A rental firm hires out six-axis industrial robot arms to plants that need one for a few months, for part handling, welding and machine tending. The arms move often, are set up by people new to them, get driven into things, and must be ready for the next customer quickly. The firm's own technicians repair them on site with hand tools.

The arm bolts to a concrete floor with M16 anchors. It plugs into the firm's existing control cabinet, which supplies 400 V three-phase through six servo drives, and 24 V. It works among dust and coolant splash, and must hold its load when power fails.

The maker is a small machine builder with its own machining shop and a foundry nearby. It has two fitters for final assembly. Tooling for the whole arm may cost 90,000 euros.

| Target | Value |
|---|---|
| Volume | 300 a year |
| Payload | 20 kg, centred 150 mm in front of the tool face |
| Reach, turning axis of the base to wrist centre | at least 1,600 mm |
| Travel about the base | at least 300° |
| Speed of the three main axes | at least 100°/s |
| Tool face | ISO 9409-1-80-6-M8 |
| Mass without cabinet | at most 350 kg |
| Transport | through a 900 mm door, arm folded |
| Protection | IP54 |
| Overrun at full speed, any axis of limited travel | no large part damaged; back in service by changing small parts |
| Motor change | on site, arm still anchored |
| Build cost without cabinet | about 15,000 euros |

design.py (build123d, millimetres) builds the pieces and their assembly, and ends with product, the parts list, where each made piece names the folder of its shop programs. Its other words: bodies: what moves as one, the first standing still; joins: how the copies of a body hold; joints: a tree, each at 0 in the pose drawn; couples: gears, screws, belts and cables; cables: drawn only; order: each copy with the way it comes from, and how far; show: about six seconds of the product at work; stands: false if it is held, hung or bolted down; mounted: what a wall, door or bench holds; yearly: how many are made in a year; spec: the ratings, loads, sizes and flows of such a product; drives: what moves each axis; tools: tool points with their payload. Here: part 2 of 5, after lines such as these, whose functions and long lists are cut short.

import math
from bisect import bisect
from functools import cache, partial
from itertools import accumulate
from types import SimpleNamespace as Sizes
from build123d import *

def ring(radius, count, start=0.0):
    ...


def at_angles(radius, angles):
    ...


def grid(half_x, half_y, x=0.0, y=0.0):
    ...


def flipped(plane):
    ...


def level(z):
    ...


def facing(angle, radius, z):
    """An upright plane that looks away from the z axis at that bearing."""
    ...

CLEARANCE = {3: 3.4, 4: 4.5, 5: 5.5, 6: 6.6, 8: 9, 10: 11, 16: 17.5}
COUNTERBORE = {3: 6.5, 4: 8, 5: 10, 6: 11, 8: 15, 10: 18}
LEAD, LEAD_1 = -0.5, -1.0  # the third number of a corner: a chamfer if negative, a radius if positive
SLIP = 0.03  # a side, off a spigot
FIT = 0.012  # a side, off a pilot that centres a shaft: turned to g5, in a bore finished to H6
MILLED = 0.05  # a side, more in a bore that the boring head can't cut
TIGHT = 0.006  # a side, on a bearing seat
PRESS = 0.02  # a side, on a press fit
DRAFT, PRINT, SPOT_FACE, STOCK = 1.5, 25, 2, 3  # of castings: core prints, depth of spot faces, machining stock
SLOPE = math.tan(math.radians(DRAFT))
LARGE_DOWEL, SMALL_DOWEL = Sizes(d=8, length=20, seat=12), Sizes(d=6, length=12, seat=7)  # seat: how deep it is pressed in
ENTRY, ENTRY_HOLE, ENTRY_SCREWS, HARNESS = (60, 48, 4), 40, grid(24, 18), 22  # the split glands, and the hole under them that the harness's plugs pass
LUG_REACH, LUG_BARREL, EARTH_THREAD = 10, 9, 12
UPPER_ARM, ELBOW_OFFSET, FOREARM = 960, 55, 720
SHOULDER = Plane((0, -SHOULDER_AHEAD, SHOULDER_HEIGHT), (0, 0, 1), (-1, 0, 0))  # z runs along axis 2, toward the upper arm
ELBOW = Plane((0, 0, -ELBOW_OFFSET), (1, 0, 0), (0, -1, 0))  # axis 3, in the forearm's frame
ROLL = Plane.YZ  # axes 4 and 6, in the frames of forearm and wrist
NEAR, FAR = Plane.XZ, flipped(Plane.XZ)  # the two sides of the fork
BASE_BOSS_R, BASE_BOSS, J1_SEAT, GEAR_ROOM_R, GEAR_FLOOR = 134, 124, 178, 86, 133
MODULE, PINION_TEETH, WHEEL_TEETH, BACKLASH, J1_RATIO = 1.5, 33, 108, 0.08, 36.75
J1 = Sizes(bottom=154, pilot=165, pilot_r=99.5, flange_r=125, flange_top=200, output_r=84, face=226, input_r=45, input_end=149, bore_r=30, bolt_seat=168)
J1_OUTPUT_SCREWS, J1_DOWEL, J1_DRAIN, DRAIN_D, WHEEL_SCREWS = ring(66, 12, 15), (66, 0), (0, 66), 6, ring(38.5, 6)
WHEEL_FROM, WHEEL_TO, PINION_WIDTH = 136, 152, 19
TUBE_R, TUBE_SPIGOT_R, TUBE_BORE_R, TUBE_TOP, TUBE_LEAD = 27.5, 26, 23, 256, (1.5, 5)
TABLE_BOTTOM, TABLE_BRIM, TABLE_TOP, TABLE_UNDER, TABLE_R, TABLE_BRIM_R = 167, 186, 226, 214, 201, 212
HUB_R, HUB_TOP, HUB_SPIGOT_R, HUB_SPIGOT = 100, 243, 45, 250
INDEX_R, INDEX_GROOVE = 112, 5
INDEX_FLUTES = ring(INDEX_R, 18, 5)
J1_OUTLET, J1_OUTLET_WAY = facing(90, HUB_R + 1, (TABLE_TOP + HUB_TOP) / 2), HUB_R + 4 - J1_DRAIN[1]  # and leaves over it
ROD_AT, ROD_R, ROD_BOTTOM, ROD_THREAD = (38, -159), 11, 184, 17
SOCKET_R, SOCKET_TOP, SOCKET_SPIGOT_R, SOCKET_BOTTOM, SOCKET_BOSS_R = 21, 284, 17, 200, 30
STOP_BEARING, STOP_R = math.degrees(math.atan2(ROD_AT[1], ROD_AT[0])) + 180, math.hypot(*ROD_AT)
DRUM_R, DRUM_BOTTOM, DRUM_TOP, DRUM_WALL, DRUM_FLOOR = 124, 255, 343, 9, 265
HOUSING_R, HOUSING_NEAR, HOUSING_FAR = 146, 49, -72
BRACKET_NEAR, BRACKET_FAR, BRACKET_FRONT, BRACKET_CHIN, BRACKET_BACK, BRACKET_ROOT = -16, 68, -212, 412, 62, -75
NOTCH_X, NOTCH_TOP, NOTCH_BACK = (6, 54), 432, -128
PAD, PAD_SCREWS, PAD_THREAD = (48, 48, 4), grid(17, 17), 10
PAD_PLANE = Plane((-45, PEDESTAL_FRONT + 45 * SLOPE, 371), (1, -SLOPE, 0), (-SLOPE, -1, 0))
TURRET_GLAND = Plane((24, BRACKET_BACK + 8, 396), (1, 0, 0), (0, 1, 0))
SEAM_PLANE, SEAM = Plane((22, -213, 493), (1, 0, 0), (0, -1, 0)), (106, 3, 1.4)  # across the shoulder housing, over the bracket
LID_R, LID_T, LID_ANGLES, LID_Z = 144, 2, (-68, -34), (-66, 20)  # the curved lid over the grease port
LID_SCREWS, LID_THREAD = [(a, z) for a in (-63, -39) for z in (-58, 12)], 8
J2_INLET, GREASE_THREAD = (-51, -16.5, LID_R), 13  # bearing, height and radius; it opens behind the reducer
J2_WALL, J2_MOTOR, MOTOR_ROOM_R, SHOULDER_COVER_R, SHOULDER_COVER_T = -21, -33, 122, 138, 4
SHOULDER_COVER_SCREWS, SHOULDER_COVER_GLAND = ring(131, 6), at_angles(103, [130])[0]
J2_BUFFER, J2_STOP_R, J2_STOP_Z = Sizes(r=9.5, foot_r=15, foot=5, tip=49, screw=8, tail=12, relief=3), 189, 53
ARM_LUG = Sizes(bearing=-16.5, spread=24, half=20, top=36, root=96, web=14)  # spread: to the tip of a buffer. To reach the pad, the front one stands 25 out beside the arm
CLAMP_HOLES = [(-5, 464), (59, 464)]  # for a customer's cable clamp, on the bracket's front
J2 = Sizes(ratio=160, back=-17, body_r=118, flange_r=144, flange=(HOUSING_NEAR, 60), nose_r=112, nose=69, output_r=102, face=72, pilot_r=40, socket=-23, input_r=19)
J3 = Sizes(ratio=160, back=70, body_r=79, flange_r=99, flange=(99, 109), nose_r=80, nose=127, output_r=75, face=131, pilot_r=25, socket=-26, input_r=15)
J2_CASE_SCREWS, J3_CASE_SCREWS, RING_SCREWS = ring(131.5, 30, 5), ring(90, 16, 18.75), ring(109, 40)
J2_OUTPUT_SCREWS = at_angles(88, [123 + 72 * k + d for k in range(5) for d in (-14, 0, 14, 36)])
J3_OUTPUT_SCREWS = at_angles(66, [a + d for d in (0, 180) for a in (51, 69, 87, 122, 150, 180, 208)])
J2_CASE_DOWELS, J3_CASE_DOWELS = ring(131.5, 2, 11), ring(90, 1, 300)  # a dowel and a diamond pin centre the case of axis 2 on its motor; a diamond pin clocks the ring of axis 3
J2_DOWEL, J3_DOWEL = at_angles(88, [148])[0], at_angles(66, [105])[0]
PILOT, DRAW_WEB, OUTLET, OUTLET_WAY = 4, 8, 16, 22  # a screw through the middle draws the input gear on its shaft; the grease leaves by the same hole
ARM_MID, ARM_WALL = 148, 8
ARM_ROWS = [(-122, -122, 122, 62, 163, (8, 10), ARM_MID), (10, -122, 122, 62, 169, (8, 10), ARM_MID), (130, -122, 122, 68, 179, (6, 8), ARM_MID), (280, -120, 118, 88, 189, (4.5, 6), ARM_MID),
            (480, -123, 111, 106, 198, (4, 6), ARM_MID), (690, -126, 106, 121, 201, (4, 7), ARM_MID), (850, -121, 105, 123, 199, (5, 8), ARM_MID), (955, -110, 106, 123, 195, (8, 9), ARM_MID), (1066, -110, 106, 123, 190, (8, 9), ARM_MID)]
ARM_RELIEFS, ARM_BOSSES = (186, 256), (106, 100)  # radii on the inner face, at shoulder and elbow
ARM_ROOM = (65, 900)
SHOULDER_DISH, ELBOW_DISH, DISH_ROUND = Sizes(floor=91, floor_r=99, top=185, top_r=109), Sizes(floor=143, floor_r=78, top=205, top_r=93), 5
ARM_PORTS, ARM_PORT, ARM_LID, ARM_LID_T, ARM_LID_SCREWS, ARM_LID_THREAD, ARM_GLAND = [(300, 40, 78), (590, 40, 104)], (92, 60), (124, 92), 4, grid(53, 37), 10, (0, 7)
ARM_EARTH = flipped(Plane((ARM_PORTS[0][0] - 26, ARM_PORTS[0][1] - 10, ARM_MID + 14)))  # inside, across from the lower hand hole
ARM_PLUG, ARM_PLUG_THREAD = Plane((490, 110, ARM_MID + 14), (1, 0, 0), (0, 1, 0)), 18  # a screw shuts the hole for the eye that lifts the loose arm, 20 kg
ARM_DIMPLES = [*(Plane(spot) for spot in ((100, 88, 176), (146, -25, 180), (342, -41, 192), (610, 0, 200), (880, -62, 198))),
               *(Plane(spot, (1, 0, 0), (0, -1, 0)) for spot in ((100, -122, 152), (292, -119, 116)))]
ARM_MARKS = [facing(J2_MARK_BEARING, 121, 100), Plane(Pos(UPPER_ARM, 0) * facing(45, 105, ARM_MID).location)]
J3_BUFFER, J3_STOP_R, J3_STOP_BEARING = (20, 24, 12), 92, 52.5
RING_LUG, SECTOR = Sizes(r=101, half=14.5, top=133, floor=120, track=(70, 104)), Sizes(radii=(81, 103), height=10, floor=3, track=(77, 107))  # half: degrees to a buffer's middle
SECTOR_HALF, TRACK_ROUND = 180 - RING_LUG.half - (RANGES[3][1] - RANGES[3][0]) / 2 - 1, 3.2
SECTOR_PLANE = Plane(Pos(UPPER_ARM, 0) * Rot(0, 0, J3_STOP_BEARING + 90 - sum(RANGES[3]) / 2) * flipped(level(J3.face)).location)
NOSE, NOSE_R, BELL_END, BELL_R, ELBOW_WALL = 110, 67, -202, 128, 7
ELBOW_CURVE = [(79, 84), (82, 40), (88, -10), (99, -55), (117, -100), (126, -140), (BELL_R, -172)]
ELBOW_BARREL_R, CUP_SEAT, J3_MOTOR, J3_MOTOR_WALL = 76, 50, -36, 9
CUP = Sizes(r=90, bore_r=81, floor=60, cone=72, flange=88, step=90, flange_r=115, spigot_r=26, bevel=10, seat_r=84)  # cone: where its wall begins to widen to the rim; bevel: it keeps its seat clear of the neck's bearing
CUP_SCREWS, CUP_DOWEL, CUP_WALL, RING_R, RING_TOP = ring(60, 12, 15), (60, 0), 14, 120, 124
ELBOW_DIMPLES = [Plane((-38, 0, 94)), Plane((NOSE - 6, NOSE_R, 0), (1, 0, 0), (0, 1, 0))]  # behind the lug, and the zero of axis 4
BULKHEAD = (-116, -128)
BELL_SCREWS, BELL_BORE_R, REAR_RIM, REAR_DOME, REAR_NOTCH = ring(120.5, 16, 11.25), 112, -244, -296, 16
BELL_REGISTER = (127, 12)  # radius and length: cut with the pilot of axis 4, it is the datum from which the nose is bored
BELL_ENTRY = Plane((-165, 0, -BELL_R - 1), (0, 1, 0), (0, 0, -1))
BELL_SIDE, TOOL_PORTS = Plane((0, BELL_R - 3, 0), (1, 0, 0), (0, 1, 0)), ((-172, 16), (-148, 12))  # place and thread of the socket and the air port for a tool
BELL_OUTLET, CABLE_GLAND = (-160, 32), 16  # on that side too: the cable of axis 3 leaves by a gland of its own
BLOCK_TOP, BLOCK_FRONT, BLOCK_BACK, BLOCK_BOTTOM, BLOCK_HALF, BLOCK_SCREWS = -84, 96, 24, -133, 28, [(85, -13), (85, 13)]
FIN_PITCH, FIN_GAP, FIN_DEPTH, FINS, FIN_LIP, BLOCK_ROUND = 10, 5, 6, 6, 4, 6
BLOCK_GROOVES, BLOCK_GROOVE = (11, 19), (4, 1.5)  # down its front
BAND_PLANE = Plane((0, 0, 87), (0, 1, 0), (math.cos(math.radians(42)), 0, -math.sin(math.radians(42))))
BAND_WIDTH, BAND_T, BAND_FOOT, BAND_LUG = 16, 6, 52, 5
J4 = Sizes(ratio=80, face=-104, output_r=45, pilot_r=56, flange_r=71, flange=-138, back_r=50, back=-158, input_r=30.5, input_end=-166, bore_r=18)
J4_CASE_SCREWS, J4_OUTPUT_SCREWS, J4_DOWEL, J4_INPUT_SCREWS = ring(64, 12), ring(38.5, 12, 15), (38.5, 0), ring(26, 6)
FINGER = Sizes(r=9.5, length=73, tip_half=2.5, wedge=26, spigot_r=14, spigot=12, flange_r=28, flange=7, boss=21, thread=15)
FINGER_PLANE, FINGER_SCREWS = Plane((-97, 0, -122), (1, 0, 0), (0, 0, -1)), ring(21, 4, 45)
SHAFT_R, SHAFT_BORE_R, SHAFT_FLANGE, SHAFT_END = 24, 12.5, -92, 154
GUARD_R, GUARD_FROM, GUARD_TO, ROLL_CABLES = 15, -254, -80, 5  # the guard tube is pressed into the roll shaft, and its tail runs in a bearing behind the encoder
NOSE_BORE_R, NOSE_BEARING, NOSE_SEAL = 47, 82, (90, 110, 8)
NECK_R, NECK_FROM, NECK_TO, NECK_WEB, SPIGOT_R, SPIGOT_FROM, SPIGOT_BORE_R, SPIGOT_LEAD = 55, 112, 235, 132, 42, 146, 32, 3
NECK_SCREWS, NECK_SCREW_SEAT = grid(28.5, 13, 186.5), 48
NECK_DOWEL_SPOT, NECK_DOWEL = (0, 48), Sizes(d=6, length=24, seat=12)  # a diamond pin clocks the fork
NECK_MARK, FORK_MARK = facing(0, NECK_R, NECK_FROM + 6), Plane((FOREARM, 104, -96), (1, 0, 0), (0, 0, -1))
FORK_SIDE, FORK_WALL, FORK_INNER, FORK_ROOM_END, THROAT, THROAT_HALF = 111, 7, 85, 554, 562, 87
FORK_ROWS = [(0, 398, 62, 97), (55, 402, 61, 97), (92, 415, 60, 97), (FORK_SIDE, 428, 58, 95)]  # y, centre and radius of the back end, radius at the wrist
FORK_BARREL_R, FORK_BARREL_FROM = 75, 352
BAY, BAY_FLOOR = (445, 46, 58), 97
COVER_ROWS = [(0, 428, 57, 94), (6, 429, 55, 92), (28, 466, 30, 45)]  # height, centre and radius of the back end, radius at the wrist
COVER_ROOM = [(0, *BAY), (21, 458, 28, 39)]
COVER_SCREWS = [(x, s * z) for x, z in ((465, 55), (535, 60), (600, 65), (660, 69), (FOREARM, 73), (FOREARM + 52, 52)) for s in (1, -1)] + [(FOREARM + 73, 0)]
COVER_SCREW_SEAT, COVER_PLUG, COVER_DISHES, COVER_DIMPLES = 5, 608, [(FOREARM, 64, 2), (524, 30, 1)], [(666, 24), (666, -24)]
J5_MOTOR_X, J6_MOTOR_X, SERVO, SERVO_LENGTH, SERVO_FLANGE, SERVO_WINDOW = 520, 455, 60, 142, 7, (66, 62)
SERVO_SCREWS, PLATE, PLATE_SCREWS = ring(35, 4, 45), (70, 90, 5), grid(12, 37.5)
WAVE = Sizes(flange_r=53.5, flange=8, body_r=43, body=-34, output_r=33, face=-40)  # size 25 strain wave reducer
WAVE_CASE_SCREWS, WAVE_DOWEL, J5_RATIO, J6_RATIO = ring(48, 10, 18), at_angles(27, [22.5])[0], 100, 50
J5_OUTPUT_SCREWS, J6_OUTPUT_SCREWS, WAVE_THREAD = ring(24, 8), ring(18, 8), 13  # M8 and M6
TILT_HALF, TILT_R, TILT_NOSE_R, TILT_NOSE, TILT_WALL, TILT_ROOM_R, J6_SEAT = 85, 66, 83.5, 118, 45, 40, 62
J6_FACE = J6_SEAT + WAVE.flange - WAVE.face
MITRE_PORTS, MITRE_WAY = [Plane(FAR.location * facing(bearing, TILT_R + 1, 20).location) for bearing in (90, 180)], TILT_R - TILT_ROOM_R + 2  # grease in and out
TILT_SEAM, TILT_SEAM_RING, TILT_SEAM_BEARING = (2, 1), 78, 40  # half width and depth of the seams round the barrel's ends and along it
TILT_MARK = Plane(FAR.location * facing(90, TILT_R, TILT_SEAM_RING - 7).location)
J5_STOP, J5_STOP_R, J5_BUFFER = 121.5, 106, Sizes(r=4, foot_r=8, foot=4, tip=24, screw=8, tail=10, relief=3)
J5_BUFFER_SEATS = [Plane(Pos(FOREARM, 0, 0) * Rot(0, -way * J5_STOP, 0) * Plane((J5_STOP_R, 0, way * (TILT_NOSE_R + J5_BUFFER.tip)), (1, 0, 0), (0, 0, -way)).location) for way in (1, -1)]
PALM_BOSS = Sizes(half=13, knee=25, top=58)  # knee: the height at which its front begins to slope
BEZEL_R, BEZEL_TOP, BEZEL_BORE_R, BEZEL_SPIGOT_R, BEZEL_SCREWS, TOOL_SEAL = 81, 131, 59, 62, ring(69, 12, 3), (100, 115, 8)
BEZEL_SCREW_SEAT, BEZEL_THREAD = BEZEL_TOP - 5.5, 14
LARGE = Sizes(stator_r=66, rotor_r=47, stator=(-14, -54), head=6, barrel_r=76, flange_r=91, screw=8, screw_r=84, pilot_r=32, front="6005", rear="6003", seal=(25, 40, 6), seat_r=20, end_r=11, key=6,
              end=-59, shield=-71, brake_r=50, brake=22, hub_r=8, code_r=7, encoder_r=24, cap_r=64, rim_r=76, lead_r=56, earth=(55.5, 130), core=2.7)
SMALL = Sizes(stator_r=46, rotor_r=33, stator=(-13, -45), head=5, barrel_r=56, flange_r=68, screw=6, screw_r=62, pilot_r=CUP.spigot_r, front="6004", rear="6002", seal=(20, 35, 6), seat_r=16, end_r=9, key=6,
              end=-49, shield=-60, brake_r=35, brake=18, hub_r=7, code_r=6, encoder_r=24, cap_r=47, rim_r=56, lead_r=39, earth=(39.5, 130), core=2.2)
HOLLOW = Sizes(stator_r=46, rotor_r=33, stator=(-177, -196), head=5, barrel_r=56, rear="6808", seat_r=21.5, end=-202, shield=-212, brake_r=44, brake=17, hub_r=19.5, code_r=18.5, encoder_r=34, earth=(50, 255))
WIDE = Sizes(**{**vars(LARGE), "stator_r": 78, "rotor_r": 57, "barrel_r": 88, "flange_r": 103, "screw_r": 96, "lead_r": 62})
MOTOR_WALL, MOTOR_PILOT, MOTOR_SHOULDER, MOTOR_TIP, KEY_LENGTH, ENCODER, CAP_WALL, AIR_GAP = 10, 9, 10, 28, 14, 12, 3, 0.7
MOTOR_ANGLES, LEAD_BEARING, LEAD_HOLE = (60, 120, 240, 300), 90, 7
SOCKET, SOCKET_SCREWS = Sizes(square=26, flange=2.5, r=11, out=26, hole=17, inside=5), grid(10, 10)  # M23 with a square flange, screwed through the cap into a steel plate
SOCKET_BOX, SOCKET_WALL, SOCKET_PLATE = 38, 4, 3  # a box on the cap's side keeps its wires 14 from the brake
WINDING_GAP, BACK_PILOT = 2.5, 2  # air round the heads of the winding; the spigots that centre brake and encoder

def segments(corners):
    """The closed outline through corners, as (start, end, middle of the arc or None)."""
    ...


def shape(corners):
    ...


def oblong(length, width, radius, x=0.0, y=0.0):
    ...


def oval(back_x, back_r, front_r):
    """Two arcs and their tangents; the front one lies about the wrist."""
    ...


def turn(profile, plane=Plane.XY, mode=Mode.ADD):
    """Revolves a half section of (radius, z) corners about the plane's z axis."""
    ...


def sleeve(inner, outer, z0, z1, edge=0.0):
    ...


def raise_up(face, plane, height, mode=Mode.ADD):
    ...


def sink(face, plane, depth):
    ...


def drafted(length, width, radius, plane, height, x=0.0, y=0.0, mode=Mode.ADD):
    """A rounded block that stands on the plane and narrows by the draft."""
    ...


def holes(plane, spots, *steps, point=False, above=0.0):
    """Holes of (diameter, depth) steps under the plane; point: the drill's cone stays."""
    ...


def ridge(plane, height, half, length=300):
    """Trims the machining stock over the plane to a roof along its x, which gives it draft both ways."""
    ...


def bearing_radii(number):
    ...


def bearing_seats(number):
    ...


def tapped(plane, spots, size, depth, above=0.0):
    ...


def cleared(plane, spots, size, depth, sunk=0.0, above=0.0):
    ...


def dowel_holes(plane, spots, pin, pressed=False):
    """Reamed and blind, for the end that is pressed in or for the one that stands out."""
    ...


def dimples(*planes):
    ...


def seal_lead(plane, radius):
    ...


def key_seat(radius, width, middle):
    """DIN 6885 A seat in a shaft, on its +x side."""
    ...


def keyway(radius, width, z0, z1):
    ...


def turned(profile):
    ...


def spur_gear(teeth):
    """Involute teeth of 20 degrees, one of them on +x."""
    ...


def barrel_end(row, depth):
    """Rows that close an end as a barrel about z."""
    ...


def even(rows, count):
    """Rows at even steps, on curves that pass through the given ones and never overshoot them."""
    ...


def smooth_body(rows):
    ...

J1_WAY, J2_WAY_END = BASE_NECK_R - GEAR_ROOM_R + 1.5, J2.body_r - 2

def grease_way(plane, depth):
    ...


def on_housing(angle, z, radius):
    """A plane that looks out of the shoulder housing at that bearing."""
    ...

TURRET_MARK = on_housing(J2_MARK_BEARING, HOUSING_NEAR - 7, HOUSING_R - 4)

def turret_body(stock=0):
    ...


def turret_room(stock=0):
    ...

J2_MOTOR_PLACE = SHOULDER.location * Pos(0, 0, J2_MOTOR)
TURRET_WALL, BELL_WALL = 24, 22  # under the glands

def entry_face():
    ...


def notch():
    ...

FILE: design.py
def lid_sector():
    """The lid's seat, as a round cutter leaves it."""
    with BuildSketch() as seat:
        SlotArc(Edge.make_circle(LID_R + 10.5, start_angle=LID_ANGLES[0], end_angle=LID_ANGLES[1]), 21)
    return seat.face()


def make_turret():
    with BuildPart() as turret:
        add(turret_body())
        add(turret_room(), mode=Mode.SUBTRACT)
        holes(flipped(level(HUB_TOP)), J1_OUTPUT_SCREWS, (10, DRUM_FLOOR - HUB_TOP))
        seat = SHOULDER.offset(HOUSING_NEAR)
        turn([(0, 0), (J2.body_r + 1, 0), (J2.body_r, -1), (0, -1)], seat, Mode.SUBTRACT)
        tapped(seat, J2_CASE_SCREWS, 10, 18)
        dowel_holes(seat, J2_CASE_DOWELS, LARGE_DOWEL, pressed=True)
        holes(flipped(Plane(J2_MOTOR_PLACE)), [(0, 0)], (2 * WIDE.flange_r + 4, 0), above=STOCK)
        seal_lead(flipped(Plane(J2_MOTOR_PLACE)), WIDE.pilot_r)
        holes(SHOULDER.offset(J2_WALL), motor_screws(WIDE), (WIDE.screw, J2_WALL - J2_MOTOR))
        tapped(flipped(SHOULDER.offset(HOUSING_FAR)), SHOULDER_COVER_SCREWS, 5, 10)
        sink(notch(), Plane.XZ.offset(-BRACKET_FRONT + 5), NOTCH_BACK - BRACKET_FRONT + 5)
        tapped(flipped(level(NOTCH_TOP).move(Pos(*ROD_AT, 0))), [(0, 0)], 16, ROD_THREAD + 1, above=10)
        holes(flipped(level(NOTCH_TOP).move(Pos(*ROD_AT, 0))), [(0, 0)], (2 * ROD_R + 2, 0), above=10)
        tapped(PAD_PLANE, PAD_SCREWS, 4, PAD_THREAD)
        tapped(Plane.XZ.offset(-BRACKET_FRONT - 2), CLAMP_HOLES, 6, 12, above=3)
        raise_up(entry_face(), TURRET_GLAND, 4 * STOCK, Mode.SUBTRACT)
        holes(TURRET_GLAND, [(0, 0)], (ENTRY_HOLE, TURRET_WALL))
        tapped(TURRET_GLAND, ENTRY_SCREWS, 5, 10)
        raise_up(oblong(*SEAM), SEAM_PLANE, 8, Mode.SUBTRACT)
        sink(lid_sector(), SHOULDER.offset(LID_Z[1] + 1), LID_Z[1] + 1 - HOUSING_FAR)
        for angle, z in LID_SCREWS:
            tapped(on_housing(angle, z, LID_R), [(0, 0)], 4, LID_THREAD, above=1)
        grease_way(on_housing(*J2_INLET), LID_R - J2_WAY_END)
        dimples(TURRET_MARK)
    return turret.part


def arm_rows():
    first, *middle, last = ARM_ROWS
    return even(barrel_end(first, first[2]) + middle + barrel_end(last, -last[2])[::-1], 48)


def lug_end(way):
    """The frame in which a buffer of axis 2 lies along y, with its tip on the x axis."""
    return Rot(0, 0, ARM_LUG.bearing + way * ARM_LUG.spread)


J2_BUFFER_SEATS = [Plane(lug_end(way) * Plane((J2_STOP_R, -way * J2_BUFFER.tip, J2_STOP_Z), (1, 0, 0), (0, way, -SLOPE)).location) for way in (-1, 1)]


def lug_section(z, wider=0):
    more = (z - J2_STOP_Z) * SLOPE + wider
    corners = [(lug_end(way) * Pos(J2_STOP_R + side * (ARM_LUG.half + more), way * (more - J2_BUFFER.tip))).position for way, side in ((1, 1), (1, -1), (-1, -1), (-1, 1))]
    return level(z) * shape([(p.X, p.Y, 3 + more) for p in corners])


def stop_strip(inner, outer, half):
    """A piece of ring whose ends lie on two buffers of axis 3, the middles of which are at these bearings."""
    (a, m, b), (c, n, d) = (at_angles(r, (-end, 0, end)) for r in (inner, outer) for end in [half - math.degrees(math.asin(J3_BUFFER[1] / 2 / r))])
    return Face(Wire([Edge.make_three_point_arc(a, m, b), Edge.make_line(b, d), Edge.make_three_point_arc(d, n, c), Edge.make_line(c, a)]))


def stop_track(inner, outer, half):
    """The rest of that ring, as a round cutter leaves it."""
    with BuildSketch() as track:
        Circle(outer)
        Circle(inner, mode=Mode.SUBTRACT)
        add(stop_strip(inner - 1, outer + 1, half), mode=Mode.SUBTRACT)
        fillet(track.vertices(), TRACK_ROUND)
    return track.face()


HUBS = ((0, J2, SHOULDER_DISH, J2_OUTPUT_SCREWS), (UPPER_ARM, J3, ELBOW_DISH, J3_OUTPUT_SCREWS))
HUB_DOWELS = [flipped(Plane((x + u, v, reducer.face))) for (x, reducer, _, _), (u, v) in zip(HUBS, (J2_DOWEL, J3_DOWEL))]


def dish_room(dish):
    return Rot(0, 0, 90) * turned([(0, dish.floor + STOCK), (dish.floor_r + 0.5, dish.floor + STOCK), (dish.top_r, dish.top), (0, dish.top)])


@cache
def upper_arm_body(stock=0):
    with BuildPart() as body:
        add(smooth_body(arm_rows()))
        for x, _, dish, _ in HUBS:
            add(Pos(x, 0) * dish_room(dish), mode=Mode.SUBTRACT)
            fillet(body.edges(Select.LAST).filter_by(GeomType.BSPLINE), DISH_ROUND)
        for x, reducer, relief, boss in zip((0, UPPER_ARM), (J2, J3), ARM_RELIEFS, ARM_BOSSES):
            turn([(0, reducer.face + 2), (relief, reducer.face + 2), (relief + 30, reducer.face - 18), (0, reducer.face - 18)], Plane((x, 0, 0)), Mode.SUBTRACT)
            turn([(0, reducer.face - stock), (boss - stock / 4, reducer.face - stock), (boss + 2, reducer.face + 8), (0, reducer.face + 8)], Plane((x, 0, 0)))
        for x, y, z in ARM_PORTS:
            drafted(ARM_LID[0] + 4, ARM_LID[1] + 4, 14, level(z + 30), -30 - stock, x, y)
        loft([lug_section(ARM_LUG.root), lug_section(ARM_LUG.top)], ruled=True)
        inner, outer = SECTOR.radii
        loft([SECTOR_PLANE.offset(z) * stop_strip(inner - more, outer + more, SECTOR_HALF + 1 + more) for z, more in ((-SECTOR.floor - 2, stock), (SECTOR.height + stock, 0.7 * stock))], ruled=True)
    return body.part


@cache
def upper_arm_room():
    """The cored hollow between the hubs, with its two hand holes."""
    rows = [(x, y0 + ARM_WALL, y1 - ARM_WALL, max(z0, J2.face + 2, min(z0 + (x - 560) / 12, J3.face + 1)) + ARM_WALL, z1 - ARM_WALL, n, mid) for x, y0, y1, z0, z1, n, mid in arm_rows() if ARM_ROOM[0] < x < ARM_ROOM[1]]
    with BuildPart() as room:
        add(smooth_body(rows))
        for x, _, dish, _ in HUBS:
            holes(Plane((x, 0, dish.top)), [(0, 0)], (2 * (dish.top_r + ARM_WALL), dish.top))
        extrude(lug_section(ARM_LUG.root, 6), amount=J2.face - ARM_LUG.root, dir=(0, 0, 1), mode=Mode.SUBTRACT)
        raise_up(oblong(ARM_LUG.web, 150, 6, J2_STOP_R + 4, -35), Plane(Rot(0, 0, ARM_LUG.bearing)), 200, Mode.SUBTRACT)  # ties the lug to the flank and the outer wall
        drafted(22, 22, 10, ARM_EARTH.offset(-30), 30, mode=Mode.SUBTRACT)
        holes(SECTOR_PLANE, [(0, 0)], (2 * SECTOR.track[1] + 2 * ARM_WALL, SECTOR.floor + 12))
        holes(ARM_PLUG, [(0, 0)], (26, ARM_PLUG_THREAD + 13))
        for x, y, z in ARM_PORTS:
            drafted(*ARM_PORT, 14, level(ARM_MID), z - PRINT - ARM_MID, x, y)
    return room.part


def make_upper_arm():
    with BuildPart() as arm:
        add(upper_arm_body())
        add(upper_arm_room(), mode=Mode.SUBTRACT)
        for x, reducer, dish, spots in HUBS:
            holes(Plane((x, 0, dish.floor)), [(0, 0)], (2 * dish.floor_r, 0), above=STOCK + 1)
            cleared(Plane((x, 0, dish.floor)), spots, 10, dish.floor - reducer.face)
            holes(flipped(Plane((x, 0, reducer.face))), [(0, 0)], (2 * (reducer.pilot_r + MILLED), PILOT + 1))
            holes(Plane((x, 0, dish.floor)), [(0, 0)], (OUTLET_WAY, dish.floor - reducer.face))
        for plane in HUB_DOWELS:
            dowel_holes(plane, [(0, 0)], LARGE_DOWEL)
        for port in ARM_PORTS:
            tapped(flipped(Plane(port)), ARM_LID_SCREWS, 5, ARM_LID_THREAD)
        for seat in J2_BUFFER_SEATS:
            tapped(seat, [(0, 0)], J2_BUFFER.screw, J2_BUFFER.tail + 2)
        holes(ARM_PLUG, [(0, 0)], (COUNTERBORE[10], 3), above=3)
        tapped(ARM_PLUG.offset(-3), [(0, 0)], 10, ARM_PLUG_THREAD)
        tapped(ARM_EARTH, [(0, 0)], 5, EARTH_THREAD)
        sink(stop_track(*SECTOR.track, SECTOR_HALF), SECTOR_PLANE.offset(SECTOR.height), SECTOR.height + SECTOR.floor)
        dimples(*ARM_DIMPLES, *ARM_MARKS)
    return arm.part


def elbow_section(front, back, less=0.0):
    """Half section of the elbow: its long curve, set in by less, between two runs of corners."""
    curve = [(r - less, x) for r, x in ELBOW_CURVE]
    runs = segments([curve[-1], *back, *front, curve[0]])[:-1]
    return Face(Wire([Edge.make_spline(curve), *(Edge.make_line(a, b) if m is None else Edge.make_three_point_arc(a, m, b) for a, b, m in runs)]))


@cache
def elbow_body(stock=0):
    with BuildPart() as body:
        turn(elbow_section([(0, NOSE + 2 * stock), (NOSE_R - 1 - stock / 12, NOSE + stock), (NOSE_R, NOSE - 12), (ELBOW_CURVE[0][0] - 1, NOSE - 16, 6)],
                           [(BELL_R, BELL_END + BELL_REGISTER[1]), (BELL_R + stock / 2, BELL_END + BELL_REGISTER[1] - 2), (BELL_R + stock / 2, BELL_END - 2 * stock), (0, BELL_END - 2 * stock)]), ROLL)
        if stock:
            ridge(Plane((BELL_END, 0, 0), (0, 0, 1), (-1, 0, 0)), 1.9 * stock, BELL_R + 3)
        turn([(0, CUP_SEAT + STOCK), (ELBOW_BARREL_R - 1.5, CUP_SEAT + STOCK), (ELBOW_BARREL_R, 0), (ELBOW_BARREL_R - 1.2, J3_MOTOR - STOCK), (0, J3_MOTOR - STOCK)], ELBOW)
        for side in (NEAR, FAR):
            drafted(BLOCK_FRONT - 64, 44, 3, side, 24, x=(BLOCK_FRONT + 62) / 2, y=side.y_dir.Z * (BLOCK_TOP + 22 - STOCK - 1))
            drafted(30, 24, 6, side, BAND_LUG, x=BAND_PLANE.origin.X, y=side.y_dir.Z * (BAND_PLANE.origin.Z - 2))
            drafted(ENTRY[1] + 8, 24, 5, side, ENTRY[0] / 2 + 3, x=BELL_ENTRY.origin.X, y=side.y_dir.Z * (BELL_ENTRY.origin.Z + 12 - STOCK - 0.5))
            drafted(2 * FINGER.flange_r + 6, 30, 6, side, FINGER.flange_r + 2, x=FINGER_PLANE.origin.X, y=side.y_dir.Z * (FINGER_PLANE.origin.Z + 15 - STOCK - 0.5))
        turn([(0, -14), (CABLE_GLAND - 1, -14), (CABLE_GLAND - 2, SPOT_FACE), (0, SPOT_FACE)], Plane(BELL_SIDE.location * Pos(*BELL_OUTLET)))
        turn([(0, CUP_SEAT + STOCK), (CUP.r + 2, CUP_SEAT + STOCK, STOCK + 1 - CUP.bevel), (CUP.r + 2.5, CUP.cone - 2), (CUP.flange_r, CUP.flange - 4), (RING_R + 2, CUP.flange - 4), (RING_R + 3.5, 140), (0, 140)], ELBOW, Mode.SUBTRACT)
        turn([(0, J3_MOTOR - STOCK), (SMALL.flange_r + 2, J3_MOTOR - STOCK), (SMALL.flange_r + 4.5, -140), (0, -140)], ELBOW, Mode.SUBTRACT)
    return body.part


@cache
def elbow_room(stock=0):
    with BuildPart() as room:
        bearing_r, pilot_r = bearing_seats("6916")[1], J4.pilot_r + MILLED - stock
        turn(elbow_section([(0, 84)], [(BELL_R - ELBOW_WALL, BELL_END + 22), (BELL_BORE_R, BELL_END + 15), (BELL_BORE_R, BELL_END - PRINT), (0, BELL_END - PRINT - 3)], ELBOW_WALL), ROLL)
        turn([(0, CUP_SEAT - CUP_WALL), (ELBOW_BARREL_R - ELBOW_WALL - 1, CUP_SEAT - CUP_WALL), (ELBOW_BARREL_R - ELBOW_WALL - 1, J3_MOTOR + J3_MOTOR_WALL), (0, J3_MOTOR + J3_MOTOR_WALL)], ELBOW)
        turn([(0, CUP_SEAT - CUP_WALL), (CUP.r + 9, CUP_SEAT - CUP_WALL), (CUP.r + 9, CUP.cone - 6), (CUP.flange_r + 2, CUP.flange - 11), (RING_R + 9, CUP.flange - 11), (RING_R + 9, 140), (0, 140)], ELBOW, Mode.SUBTRACT)
        turn(sleeve(0, ELBOW_BARREL_R + 3, J3_MOTOR + J3_MOTOR_WALL, -140), ELBOW, Mode.SUBTRACT)
        turn(sleeve(0, 140, NOSE_BEARING - 8, NOSE), ROLL, Mode.SUBTRACT)
        turn([(pilot_r, BULKHEAD[0]), (140, BULKHEAD[0]), (140, BULKHEAD[1] - STOCK), (pilot_r, BULKHEAD[1] - STOCK)], ROLL, Mode.SUBTRACT)
        turn(sleeve(0, pilot_r, BULKHEAD[0] - 2, SHAFT_FLANGE + 2 - stock), ROLL)
        turn([(0, NOSE + PRINT + 1), (bearing_r - stock, NOSE + PRINT), (bearing_r - stock, NOSE_BEARING + stock), (NOSE_BORE_R, NOSE_BEARING + stock), (NOSE_BORE_R, NOSE_BEARING - 12), (0, NOSE_BEARING - 12)], ROLL)
        holes(FINGER_PLANE, [(0, 0)], (2 * FINGER.flange_r + 2, FINGER.boss))
    return room.part


J3_MOTOR_PLACE = ELBOW.location * Pos(0, 0, J3_MOTOR) * Rot(0, 0, 90)


def block_seat():
    return shape(grid(14.5, BLOCK_HALF + 2, BLOCK_FRONT - 11))


def finger_seat():
    return oblong(2 * FINGER.flange_r + 9, 2 * FINGER.flange_r + 22, 8.5)


def make_elbow_housing():
    with BuildPart() as elbow:
        add(elbow_body())
        add(elbow_room(), mode=Mode.SUBTRACT)
        holes(ELBOW.offset(CUP_SEAT), [(0, 0)], (2 * CUP.seat_r, 0), (2 * CUP.spigot_r, CUP_WALL), above=STOCK + 1)
        holes(ELBOW.offset(CUP_SEAT), CUP_SCREWS, (8, CUP_WALL))
        dowel_holes(ELBOW.offset(CUP_SEAT), [CUP_DOWEL], SMALL_DOWEL, pressed=True)
        holes(flipped(Plane(J3_MOTOR_PLACE)), [(0, 0)], (2 * SMALL.flange_r + 2, 0), (2 * SMALL.pilot_r, J3_MOTOR_WALL), above=STOCK + 1)
        holes(flipped(Plane(J3_MOTOR_PLACE)), motor_screws(SMALL), (SMALL.screw, J3_MOTOR_WALL))
        seal_lead(flipped(Plane(J3_MOTOR_PLACE)), SMALL.pilot_r)
        turn([(0, NOSE), (NOSE_SEAL[1] / 2 + 1, NOSE), (NOSE_SEAL[1] / 2, NOSE - 1), (0, NOSE - 1)], ROLL, Mode.SUBTRACT)
        holes(flipped(ROLL.offset(BULKHEAD[1])), [(0, 0)], (2 * J4.flange_r + 4, 0), above=STOCK)
        holes(ROLL.offset(BULKHEAD[0]), J4_CASE_SCREWS, (5, BULKHEAD[0] - BULKHEAD[1]))
        tapped(flipped(ROLL.offset(BELL_END)), BELL_SCREWS, 5, 11)
        raise_up(block_seat(), level(BLOCK_TOP), -6, Mode.SUBTRACT)
        tapped(flipped(level(BLOCK_TOP)), BLOCK_SCREWS, 6, 12)
        raise_up(entry_face(), BELL_ENTRY, 2 * STOCK, Mode.SUBTRACT)
        holes(BELL_ENTRY, [(0, 0)], (ENTRY_HOLE, BELL_WALL))
        holes(BELL_ENTRY, ENTRY_SCREWS, (5, BELL_WALL))
        for x, size in TOOL_PORTS:
            holes(BELL_SIDE, [(x, 0)], (size + 7, 0), (size, 8), above=5)
        holes(BELL_SIDE, [BELL_OUTLET], (CABLE_GLAND + 7, 0), (CABLE_GLAND, 13), above=5)
        turn(sleeve(BELL_REGISTER[0], BELL_R + 12, BELL_END, BELL_END + BELL_REGISTER[1]), ROLL, Mode.SUBTRACT)
        raise_up(finger_seat(), FINGER_PLANE, 2 * STOCK, Mode.SUBTRACT)
        holes(FINGER_PLANE, [(0, 0)], (2 * FINGER.spigot_r, FINGER.boss + 2))
        tapped(FINGER_PLANE, FINGER_SCREWS, 6, FINGER.thread)
        dimples(*ELBOW_DIMPLES)
    return elbow.part


@cache
def rear_cover_body(stock=0):
    """z runs backward from the joint face."""
    rim, dome = BELL_END - REAR_RIM, BELL_END - REAR_DOME
    return turned([(0, -stock), (BELL_R + 1 + stock * SLOPE, -stock), (BELL_R, rim, 4), (96, rim + 3, 10), (74, dome, 24), (0, dome)])


def rear_cover_room():
    rim, dome = BELL_END - REAR_RIM, BELL_END - REAR_DOME
    return turned([(0, dome - 5), (70, dome - 5, 20), (92, rim - 3, 12), (BELL_BORE_R - 1, rim - 5, 5), (BELL_BORE_R, -STOCK), (BELL_BORE_R - 1, -PRINT), (0, -PRINT)])

def make_rear_cover():
    rim = BELL_END - REAR_RIM
    with BuildPart() as cover:
        add(rear_cover_body())
        add(rear_cover_room(), mode=Mode.SUBTRACT)
        with BuildSketch(level(rim - REAR_NOTCH)):
            with PolarLocations(math.hypot(*BELL_SCREWS[0]) + 6, len(BELL_SCREWS), 180 / len(BELL_SCREWS)):
                SlotCenterToCenter(12, COUNTERBORE[5])
        extrude(amount=REAR_NOTCH + 4, mode=Mode.SUBTRACT)
        cleared(level(rim - REAR_NOTCH), BELL_SCREWS, 5, rim - REAR_NOTCH)
    return cover.part


def fork_loft(rows, less=0.0):
    both = [(-y, *rest) for y, *rest in rows[:0:-1]] + rows
    return Solid.make_loft([NEAR.offset(y) * oval(x, back_r - less, front_r - less) for y, x, back_r, front_r in both])


def throat():
    """The gap between the cheeks, which opens toward their rims."""
    def plan(more):
        half = [(THROAT - more, THROAT_HALF + more, 22), (FOREARM + 62, THROAT_HALF + more), (FOREARM + 110, THROAT_HALF + 17 + more / 2)]
        return shape([*((x, -y, *r) for x, y, *r in half), *half[::-1]]).outer_wire()
    return Solid.make_loft([level(z) * plan(more) for z, more in ((-110, 14), (-58, 1.5), (0, 0), (58, 1.5), (110, 14))], ruled=True)


def palm_boss_section(z):
    """Above and below its knees the front lies in the seats of the buffers of axis 5."""
    seat, high, half = J5_BUFFER_SEATS[0].origin, max(abs(z), PALM_BOSS.knee), PALM_BOSS.half - abs(z) * SLOPE
    front = seat.X - (high - seat.Z) * math.tan(math.radians(J5_STOP - 90)) + (high - abs(z)) * SLOPE
    return level(z) * shape([(THROAT - 7, -half), (front, -half, 2), (front, half, 2), (THROAT - 7, half)])


@cache
def fork_body(stock=0):
    with BuildPart() as body:
        add(fork_loft(FORK_ROWS))
        turn([(0, SPIGOT_FROM - 2 * stock), (SPIGOT_R - SLIP + stock, SPIGOT_FROM - stock), (SPIGOT_R - SLIP + stock, NECK_TO - 1.2 * stock), (NECK_R - 1, NECK_TO - stock), (NECK_R - 2, FORK_BARREL_FROM - 42, 30),
              (FORK_BARREL_R, FORK_BARREL_FROM, 45), (FORK_BARREL_R, THROAT + 30), (0, THROAT + 30)], ROLL)
        for side in (NEAR, FAR) if stock else ():
            raise_up(Face(oval(*FORK_ROWS[-1][1:])), side.offset(FORK_SIDE), 2 * stock)
            ridge(Plane(side.location * Pos(COVER_PLUG, 0, FORK_SIDE)), 2 * stock - 0.5, 110, 520)
        add(throat(), mode=Mode.SUBTRACT)
        loft([palm_boss_section(z) for z in (-PALM_BOSS.top, -PALM_BOSS.knee, 0, PALM_BOSS.knee, PALM_BOSS.top)], ruled=True)
    return body.part


@cache
def fork_room():
    with BuildPart() as room:
        add(fork_loft([*FORK_ROWS[:2], (FORK_INNER, *FORK_ROWS[2][1:])], FORK_WALL + 1))
        turn([(0, SPIGOT_FROM - PRINT - 11), (SPIGOT_BORE_R, SPIGOT_FROM - PRINT - 10), (SPIGOT_BORE_R, NECK_TO + 5), (NECK_R - 9, NECK_TO + 35), (NECK_R - 9, FORK_BARREL_FROM - 38),
              (FORK_BARREL_R - FORK_WALL, FORK_BARREL_FROM + 4, 38), (FORK_BARREL_R - FORK_WALL, THROAT), (0, THROAT)], ROLL)
        raise_up(shape([(FORK_ROOM_END - 4, -90), (900, -90), (900, 90), (FORK_ROOM_END - 4, 90), (FORK_ROOM_END, 45), (FORK_ROOM_END, -45)]), NEAR.offset(-120), 240, Mode.SUBTRACT)
        for side, x in SERVO_SIDES:
            turn([(0, FORK_INNER - 10), (25, FORK_INNER - 10), (25, FORK_SIDE + PRINT), (0, FORK_SIDE + PRINT + 1)], Plane(side.location * Pos(x, 0)))
    return room.part


SERVO_SIDES = ((NEAR, J5_MOTOR_X), (FAR, J6_MOTOR_X))
FORK_SHOULDER = flipped(Plane(ROLL.location * Pos(*NECK_DOWEL_SPOT, NECK_TO)))


def make_fork():
    with BuildPart() as fork:
        add(fork_body())
        add(fork_room(), mode=Mode.SUBTRACT)
        for side, x in SERVO_SIDES:
            floor = side.offset(BAY_FLOOR)
            sink(Face(oval(*BAY)), side.offset(FORK_SIDE), FORK_SIDE - BAY_FLOOR)
            sink(oblong(*SERVO_WINDOW, 5, x), floor, BAY_FLOOR - FORK_INNER + 2)
            holes(floor, [(x + u, v) for u, v in PLATE_SCREWS], (5, BAY_FLOOR - FORK_INNER))
            holes(floor, [(FOREARM, 0)], (2 * WAVE.body_r, BAY_FLOOR - THROAT_HALF + 1))  # the two are bored in line
            holes(floor, [(FOREARM + u, v) for u, v in WAVE_CASE_SCREWS], (5, BAY_FLOOR - THROAT_HALF + 1))
            tapped(side.offset(FORK_SIDE), COVER_SCREWS, 4, 8)
            holes(side.offset(SPIGOT_R), NECK_SCREWS, (6, 20))
        turn([(0, SPIGOT_FROM), (SPIGOT_BORE_R + SPIGOT_LEAD, SPIGOT_FROM), (SPIGOT_BORE_R, SPIGOT_FROM + SPIGOT_LEAD), (0, SPIGOT_FROM + SPIGOT_LEAD)], ROLL, Mode.SUBTRACT)
        dowel_holes(FORK_SHOULDER, [(0, 0)], NECK_DOWEL, pressed=True)
        for seat in J5_BUFFER_SEATS:
            tapped(seat, [(0, 0)], J5_BUFFER.screw, J5_BUFFER.tail + 2)
        dimples(FORK_MARK)
    return fork.part


def oval_loft(rows):
    return Solid.make_loft([level(z) * oval(*sizes) for z, *sizes in rows], ruled=True)


def wrist_cover_body(stock=0):
    """z runs outward from the joint face."""
    _, x, back_r, front_r = COVER_ROWS[0]
    return oval_loft([(-stock, x, back_r + stock * SLOPE, front_r + stock * SLOPE)] * bool(stock) + COVER_ROWS)


def wrist_cover_room():
    x, back_r, front_r = BAY
    return oval_loft([(-PRINT, x, back_r - 1, front_r - 1), *COVER_ROOM])


def make_wrist_cover():
    top = COVER_ROWS[-1][0]
    with BuildPart() as cover:
        add(wrist_cover_body())
        add(wrist_cover_room(), mode=Mode.SUBTRACT)
        cleared(level(top), COVER_SCREWS, 4, top, sunk=top - COVER_SCREW_SEAT)
        for x, d, depth in COVER_DISHES:
            holes(level(top), [(x, 0)], (d, depth))
        holes(level(top), [(COVER_PLUG, 0)], (25, 2), (16, top - COVER_ROOM[-1][0]))
        holes(level(top), COVER_DIMPLES, (4, 1), point=True)
    return cover.part


@cache
def tilting_body_outside(stock=0):
    with BuildPart() as body:
        turn(sleeve(0, TILT_R, -TILT_HALF - 2 * stock, TILT_HALF + 2 * stock), NEAR)
        for side in (NEAR, FAR) if stock else ():
            ridge(side.offset(TILT_HALF), 1.5 * stock, TILT_R + 1)
        half, depth = TILT_SEAM
        vee = lambda middle: [(TILT_R - depth, middle), (TILT_R + depth, middle - 2 * half), (TILT_R + depth, middle + 2 * half)]
        for side in (NEAR, FAR):
            turn(vee(TILT_SEAM_RING), side, Mode.SUBTRACT)
        raise_up(Rot(0, 0, TILT_SEAM_BEARING) * shape(vee(0)), NEAR.offset(-TILT_HALF - 9), 2 * TILT_HALF + 18, Mode.SUBTRACT)
        turn([(0, 10), (TILT_R - 12, 10), (TILT_R - 3, 52, 40), (TILT_NOSE_R, 92, 12), (TILT_NOSE_R, TILT_NOSE + 0.6 * stock), (0, TILT_NOSE + 4 * stock)], ROLL)
    return body.part


@cache
def tilting_body_room(stock=0):
    (_, bearing_r, width), seat_r, mouth_r = bearing_seats("6814"), WAVE.flange_r + MILLED - stock, BEZEL_SPIGOT_R + MILLED - stock
    with BuildPart() as room:
        turn([(0, TILT_WALL), (TILT_ROOM_R, TILT_WALL, 5), (TILT_ROOM_R, width - TILT_HALF - stock), (bearing_r - stock, width - TILT_HALF - stock), (bearing_r - stock, -TILT_HALF - PRINT), (0, -TILT_HALF - PRINT - 1)], NEAR)
        turn([(0, 0), (TILT_ROOM_R - 8, 0), (TILT_ROOM_R - 8, J6_SEAT + stock), (seat_r, J6_SEAT + stock), (seat_r, J6_FACE - 2 + stock), (mouth_r, J6_FACE - 2 + stock),
              (mouth_r, TILT_NOSE + PRINT), (0, TILT_NOSE + PRINT + 1.5)], ROLL)
    return room.part


def make_tilting_body():
    face = BAY_FLOOR + WAVE.face
    with BuildPart() as body:
        add(tilting_body_outside())
        add(tilting_body_room(), mode=Mode.SUBTRACT)
        holes(NEAR.offset(TILT_HALF), [(0, 0)], (2 * WAVE.body_r + 4, TILT_HALF - face - PILOT), (2 * WAVE.output_r, TILT_HALF - face))
        cleared(FAR.offset(-TILT_WALL), J5_OUTPUT_SCREWS, 8, face - TILT_WALL, sunk=1)
        dowel_holes(NEAR.offset(face), [WAVE_DOWEL], SMALL_DOWEL, pressed=True)
        for port in MITRE_PORTS:
            grease_way(port, MITRE_WAY)
        dimples(TILT_MARK)
        tapped(ROLL.offset(J6_SEAT), WAVE_CASE_SCREWS, 5, 10)
        tapped(ROLL.offset(TILT_NOSE), BEZEL_SCREWS, 5, BEZEL_THREAD)
    return body.part


def make_cooling_block():
    with BuildPart() as block:
        raise_up(shape([(BLOCK_BACK, -BLOCK_HALF), (BLOCK_FRONT, -BLOCK_HALF, BLOCK_ROUND), (BLOCK_FRONT, BLOCK_HALF, BLOCK_ROUND), (BLOCK_BACK, BLOCK_HALF)]), level(BLOCK_BOTTOM), BLOCK_TOP - BLOCK_BOTTOM)
        holes(ELBOW.offset(BLOCK_HALF), [(0, 0)], (2 * ELBOW_BARREL_R + 4, 2 * BLOCK_HALF))
        for side in (NEAR, FAR):
            for k in range(FINS):
                sink(oblong(FIN_GAP, 200, FIN_GAP / 2 - 0.3, BLOCK_FRONT - 12 - k * FIN_PITCH, side.y_dir.Z * (BLOCK_BOTTOM + FIN_LIP + 100)), side.offset(BLOCK_HALF), FIN_DEPTH)
        for y in BLOCK_GROOVES:
            sink(shape(grid(BLOCK_GROOVE[0] / 2, 200, y)), ROLL.offset(BLOCK_FRONT), BLOCK_GROOVE[1])
        holes(level(BLOCK_TOP), BLOCK_SCREWS, (CLEARANCE[6], BLOCK_TOP - BLOCK_BOTTOM))
        holes(flipped(level(BLOCK_BOTTOM)), BLOCK_SCREWS, (COUNTERBORE[6], BLOCK_TOP - BLOCK_BOTTOM - 25))
    return block.part


def guard_band(side):
    """A strip that lies on the elbow's back, from the lug on top down one side."""
    ends = ([(0, 84)], [(0, ELBOW_CURVE[-1][1])])
    with BuildPart() as band:
        turn(elbow_section(*ends, -BAND_T), ROLL)
        turn(elbow_section(*ends, -0.1), ROLL, Mode.SUBTRACT)
        raise_up(shape(grid(40, 150, side * (BAND_LUG + 40.2))), BAND_PLANE.offset(-BAND_WIDTH / 2), BAND_WIDTH, Mode.INTERSECT)
        raise_up(shape(grid(200, 200)), level(BAND_FOOT), -200, Mode.SUBTRACT)
    return band.part


def make_near_guard_band():
    return guard_band(-1)


def make_far_guard_band():
    return guard_band(1)


def motor_screws(m):
    return at_angles(m.screw_r, MOTOR_ANGLES)


# ---- Turned pieces. A profile is a half section of (radius, z) corners.

def shield_screws(m):
    return ring(m.barrel_r - 5, 4, 45)


def brake_screws(m):
    return ring(m.brake_r - 4.5, 3, 30)


def cap_screws(m):
    return ring(m.rim_r - 5, 3, 30)


def encoder_screws(m):
    return ring(m.encoder_r - 4, 2)


def lead_spot(m):
    return at_angles(m.lead_r, [LEAD_BEARING])[0]


def earth_spot(m):
    return at_angles(m.earth[0], m.earth[1:])[0]


def winding_room(m):
    """Radius and ends of the room round the winding's heads."""
    return m.stator_r - WINDING_GAP, m.stator[0] + m.head + WINDING_GAP, m.stator[1] - m.head - WINDING_GAP


def socket_plane(m):
    return Plane(facing(LEAD_BEARING, m.rim_r - 1 - m.brake * SLOPE, m.shield - m.brake).location * Rot(DRAFT, 0, 0))


O_GROOVE = (3.5, 6.5, 1.6)  # from, to and depth, on a motor's pilot, for a cord of 2


def motor_housing_profile(m):
    _, outer, width = bearing_seats(m.front)
    pilot, seal_r, room_r, (z0, z1, depth) = m.pilot_r - FIT, m.seal[1] / 2, winding_room(m)[0], O_GROOVE
    return [(seal_r, MOTOR_PILOT, LEAD), (pilot, MOTOR_PILOT, LEAD_1), (pilot, z1), (pilot - depth, z1), (pilot - depth, z0), (pilot, z0), (pilot, 0), (m.flange_r, 0, LEAD), (m.flange_r, -MOTOR_WALL, LEAD),
            (m.barrel_r, -MOTOR_WALL), (m.barrel_r, m.end, LEAD), (m.stator_r, m.end, LEAD), (m.stator_r, m.stator[0]), (room_r, m.stator[0]), (room_r, -MOTOR_WALL), (outer, -MOTOR_WALL, LEAD),
            (outer, width - MOTOR_WALL), (seal_r, width - MOTOR_WALL)]


def motor_housing(m):
    room_r, front, _ = winding_room(m)
    with BuildPart() as housing:
        turn(motor_housing_profile(m))
        turn(sleeve(bearing_radii(m.front)[1] + 6, room_r, -MOTOR_WALL, front), mode=Mode.SUBTRACT)
        cleared(Plane.XY, motor_screws(m), m.screw, MOTOR_WALL)
        tapped(flipped(level(m.end)), shield_screws(m), 4, 10)
    return housing.part


def make_large_motor_housing():
    return motor_housing(LARGE)


def make_shoulder_motor_housing():
    return motor_housing(WIDE)


def make_small_motor_housing():
    return motor_housing(SMALL)


ROLL_HOUSING = [(J4.back_r + FIT, J4.flange, LEAD), (J4.flange_r, J4.flange, LEAD), (J4.flange_r, J4.flange - 8, LEAD), (HOLLOW.barrel_r, J4.flange - 8), (HOLLOW.barrel_r, HOLLOW.end, LEAD), (HOLLOW.stator_r, HOLLOW.end, LEAD),
                (HOLLOW.stator_r, HOLLOW.stator[0]), (HOLLOW.stator_r - WINDING_GAP, HOLLOW.stator[0]), (HOLLOW.stator_r - WINDING_GAP, J4.back - 1), (J4.back_r + FIT, J4.back - 1)]
ROLL_LEAD = facing(270, HOLLOW.barrel_r, HOLLOW.stator[0] + HOLLOW.head - 0.5)  # it opens on the front head of the winding


def make_roll_motor_housing():
    with BuildPart() as housing:
        turn(ROLL_HOUSING)
        cleared(level(J4.flange), J4_CASE_SCREWS, 5, 8)
        tapped(flipped(level(HOLLOW.end)), shield_screws(HOLLOW), 4, 10)
        holes(ROLL_LEAD, [(0, 0)], (LEAD_HOLE, 14), above=1)
    return housing.part


SHIELD_LIP, SHIELD_SPIGOT, REAR_BEARING = 2, 2.5, 3  # a wave spring lies between the lip and the bearing, which slides in its seat


def shield_profile(m):
    pilot = bearing_radii(m.rear)[1]
    outer, back = pilot + SLIP / 2, m.shield - BACK_PILOT
    return [(outer, m.end + SHIELD_SPIGOT, LEAD), (m.stator_r - FIT, m.end + SHIELD_SPIGOT, LEAD), (m.stator_r - FIT, m.end), (m.barrel_r, m.end, LEAD), (m.barrel_r, m.shield, LEAD),
            (pilot - FIT, m.shield), (pilot - FIT, back, LEAD), (pilot - 2, back), (pilot - 2, m.shield + SHIELD_LIP), (outer, m.shield + SHIELD_LIP)]


def end_shield(m):
    room_r, _, floor = winding_room(m)
    with BuildPart() as shield:
        turn(shield_profile(m))
        back, thick = level(m.end + SHIELD_SPIGOT), m.end + SHIELD_SPIGOT - m.shield
        turn(sleeve(bearing_radii(m.rear)[1] + 4, room_r, floor, m.end + SHIELD_SPIGOT), mode=Mode.SUBTRACT)
        cleared(flipped(level(m.shield)), shield_screws(m), 4, thick, sunk=4)
        holes(back, [*brake_screws(m), earth_spot(m)], (4, thick))
        if m is not HOLLOW:
            holes(back, cap_screws(m), (3, thick))
            holes(back, [lead_spot(m)], (LEAD_HOLE, thick))
    return shield.part


def make_large_end_shield():
    return end_shield(LARGE)


def make_shoulder_end_shield():
    return end_shield(WIDE)


def make_small_end_shield():
    return end_shield(SMALL)


def make_roll_end_shield():
    return end_shield(HOLLOW)


KEY_MIDDLE = (MOTOR_SHOULDER + MOTOR_TIP) / 2


def encoder_seat(m, tail):
    shoulder = m.shield - m.brake - 1
    return [(m.hub_r + PRESS, shoulder, -0.3), (m.code_r - FIT, shoulder), (m.code_r - FIT, tail, LEAD)]


def rotor_shaft_profile(m):
    (front, _, _), (rear, _, width), top, tail = bearing_radii(m.front), bearing_radii(m.rear), m.stator[0], m.shield - m.brake - ENCODER + 2
    return [(0, MOTOR_TIP), (m.end_r - SLIP / 2, MOTOR_TIP, LEAD), (m.end_r - SLIP / 2, MOTOR_SHOULDER), (front + TIGHT, MOTOR_SHOULDER, LEAD), (front + TIGHT, -MOTOR_WALL), (front + 3, -MOTOR_WALL), (front + 3, top + 2),
            (m.seat_r + 2, top + 2), (m.seat_r + 2, top), (m.seat_r - SLIP, top), (m.seat_r - SLIP, m.stator[1], LEAD), (rear + 2.5, m.stator[1]), (rear + 2.5, m.shield + REAR_BEARING + width),
            (rear + TIGHT, m.shield + REAR_BEARING + width), (rear + TIGHT, m.shield - 1), (m.hub_r + PRESS, m.shield - 1), *encoder_seat(m, tail), (0, tail)]


def rotor_shaft(m):
    with BuildPart() as shaft:
        turn(rotor_shaft_profile(m))
        key_seat(m.end_r, m.key, KEY_MIDDLE)
        tapped(level(MOTOR_TIP), [(0, 0)], m.screw, 15)
    return shaft.part


def make_large_rotor_shaft():
    return rotor_shaft(LARGE)


def make_small_rotor_shaft():
    return rotor_shaft(SMALL)


def hollow_shaft_profile(m=HOLLOW):
    (rear, _, width), top, tail, bore, face = bearing_radii(m.rear), m.stator[0], m.shield - m.brake - ENCODER + 1, GUARD_R + 1, J4.input_end
    return [(bore, face + 4), (J4.bore_r - SLIP, face + 4, LEAD), (J4.bore_r - SLIP, face), (J4.input_r, face, LEAD), (J4.input_r, face - 6, LEAD), (m.seat_r + 1, face - 6), (m.seat_r + 1, top), (m.seat_r - SLIP, top),
            (m.seat_r - SLIP, m.shield + REAR_BEARING + width), (rear + TIGHT, m.shield + REAR_BEARING + width), (rear + TIGHT, m.shield - 1), (m.hub_r + PRESS, m.shield - 1), *encoder_seat(m, tail), (bore, tail)]


def make_hollow_rotor_shaft():
    with BuildPart() as shaft:
        turn(hollow_shaft_profile())
        cleared(level(J4.input_end), J4_INPUT_SCREWS, 3, 6)
    return shaft.part


def cap_end(m):
    return m.shield - m.brake - ENCODER - 2


def socket_box(m, wall, end, radius):
    drafted(24, SOCKET_BOX - 2 * wall + 1, radius, Plane(Rot(0, 0, LEAD_BEARING)).offset(m.shield), end - m.shield, x=m.rim_r - 13 - wall)


def motor_cap_room(m):
    inner = m.cap_r - CAP_WALL
    with BuildPart() as room:
        turn([(0, m.shield), (inner, m.shield), (inner - 0.6, cap_end(m), 4), (0, cap_end(m))])
        socket_box(m, SOCKET_WALL, cap_end(m), 2)
    return room.part


def motor_cap_moulding(m):
    end = cap_end(m) - CAP_WALL
    with BuildPart() as cap:
        turn([(0, m.shield), (m.rim_r, m.shield), (m.rim_r - 0.1, m.shield - 4, 1), (m.cap_r, m.shield - 4, 1), (m.cap_r - 0.6, end, 7), (0, end)])
        socket_box(m, 0, end, 5)
        add(motor_cap_room(m), mode=Mode.SUBTRACT)
        cleared(level(m.shield), cap_screws(m), 3, 4)
    return cap.part


def motor_cap(m):
    with BuildPart() as cap:
        add(motor_cap_moulding(m))
        holes(socket_plane(m), [(0, 0)], (SOCKET.hole, SOCKET_WALL + 1))
        cleared(socket_plane(m), SOCKET_SCREWS, 3, SOCKET_WALL + 1)
    return cap.part


def make_large_motor_cap():
    return motor_cap(LARGE)


def make_small_motor_cap():
    return motor_cap(SMALL)


PINION = sleeve(LARGE.end_r, MODULE * (PINION_TEETH / 2 + 1), MOTOR_SHOULDER, MOTOR_SHOULDER + PINION_WIDTH, LEAD)
WHEEL_R = MODULE * (WHEEL_TEETH / 2 + 1)
WHEEL = [(J1.bore_r, WHEEL_FROM, LEAD), (WHEEL_R, WHEEL_FROM), (WHEEL_R, WHEEL_TO), (J1.input_r + SLIP, WHEEL_TO, LEAD), (J1.input_r + SLIP, J1.input_end), (J1.bore_r, J1.input_end)]


def make_pinion():
    with BuildPart() as pinion:
        turn(PINION)
        raise_up(spur_gear(PINION_TEETH), level(MOTOR_SHOULDER), PINION_WIDTH, Mode.INTERSECT)
        keyway(LARGE.end_r, LARGE.key, MOTOR_SHOULDER, MOTOR_SHOULDER + PINION_WIDTH)
    return pinion.part


def make_gear_wheel():
    with BuildPart() as wheel:
        raise_up(spur_gear(WHEEL_TEETH), level(WHEEL_FROM), WHEEL_TO - WHEEL_FROM)
        turn([(0, WHEEL_FROM), (J1.bore_r - LEAD, WHEEL_FROM), (J1.bore_r, WHEEL_FROM - LEAD), *WHEEL[:3:-1], (J1.input_r + SLIP, WHEEL_TO + LEAD), (J1.input_r + SLIP - LEAD, WHEEL_TO), (0, WHEEL_TO)], mode=Mode.SUBTRACT)
        cleared(flipped(level(WHEEL_FROM)), WHEEL_SCREWS, 6, J1.input_end - WHEEL_FROM, sunk=6.5)
    return wheel.part


CABLE_TUBE = [(TUBE_BORE_R, BASE_BOSS, LEAD), (TUBE_SPIGOT_R + 2 * PRESS, BASE_BOSS, LEAD), (TUBE_SPIGOT_R + 2 * PRESS, GEAR_FLOOR), (TUBE_R, GEAR_FLOOR), (TUBE_R, TUBE_TOP - TUBE_LEAD[1]),
              (TUBE_R - TUBE_LEAD[0], TUBE_TOP), (TUBE_BORE_R, TUBE_TOP, LEAD_1)]


def make_cable_tube():
    return turned(CABLE_TUBE)


INDEX_TOP = HUB_TOP - 0.3  # the turret bears on the hub alone
INDEX_RING = sleeve(HUB_R + 0.1, INDEX_R, TABLE_TOP, INDEX_TOP, LEAD)
INDEX_PORT = J1_OUTLET.offset(INDEX_R - HUB_R - 1)


def make_index_ring():
    with BuildPart() as index:
        turn(INDEX_RING)
        holes(level(HUB_TOP), INDEX_FLUTES, (INDEX_GROOVE, HUB_TOP - TABLE_TOP))
        holes(INDEX_PORT, [(0, 0)], (CLEARANCE[10], INDEX_R - HUB_R + 1), above=1)
    return index.part


ROD_SOCKET = [(ROD_R + 0.05, SOCKET_BOTTOM, LEAD_1), (SOCKET_SPIGOT_R - 0.5, SOCKET_BOTTOM), (SOCKET_SPIGOT_R + 1.5 * PRESS, SOCKET_BOTTOM + 3),
              (SOCKET_SPIGOT_R + 1.5 * PRESS, TABLE_TOP), (SOCKET_R, TABLE_TOP), (SOCKET_R, SOCKET_TOP - 18), (SOCKET_R - 4, SOCKET_TOP),
              (ROD_R + 0.25, SOCKET_TOP), (ROD_R + 0.25, TABLE_TOP + 12), (ROD_R + 0.05, TABLE_TOP + 10)]
STOP_ROD = [(0, ROD_BOTTOM), (ROD_R, ROD_BOTTOM, LEAD_1), (ROD_R, NOTCH_TOP), (6.5, NOTCH_TOP), (6.5, NOTCH_TOP + 4), (8, NOTCH_TOP + 4), (8, NOTCH_TOP + ROD_THREAD, -1.5), (0, NOTCH_TOP + ROD_THREAD)]
TOMMY_HOLE, TOMMY_D = facing(STOP_BEARING, ROD_R, ROD_BOTTOM + 7), 6


def make_rod_socket():
    return turned(ROD_SOCKET)


def make_stop_rod():
    with BuildPart() as rod:
        turn(STOP_ROD)
        holes(TOMMY_HOLE, [(0, 0)], (TOMMY_D, 2 * ROD_R))
    return rod.part
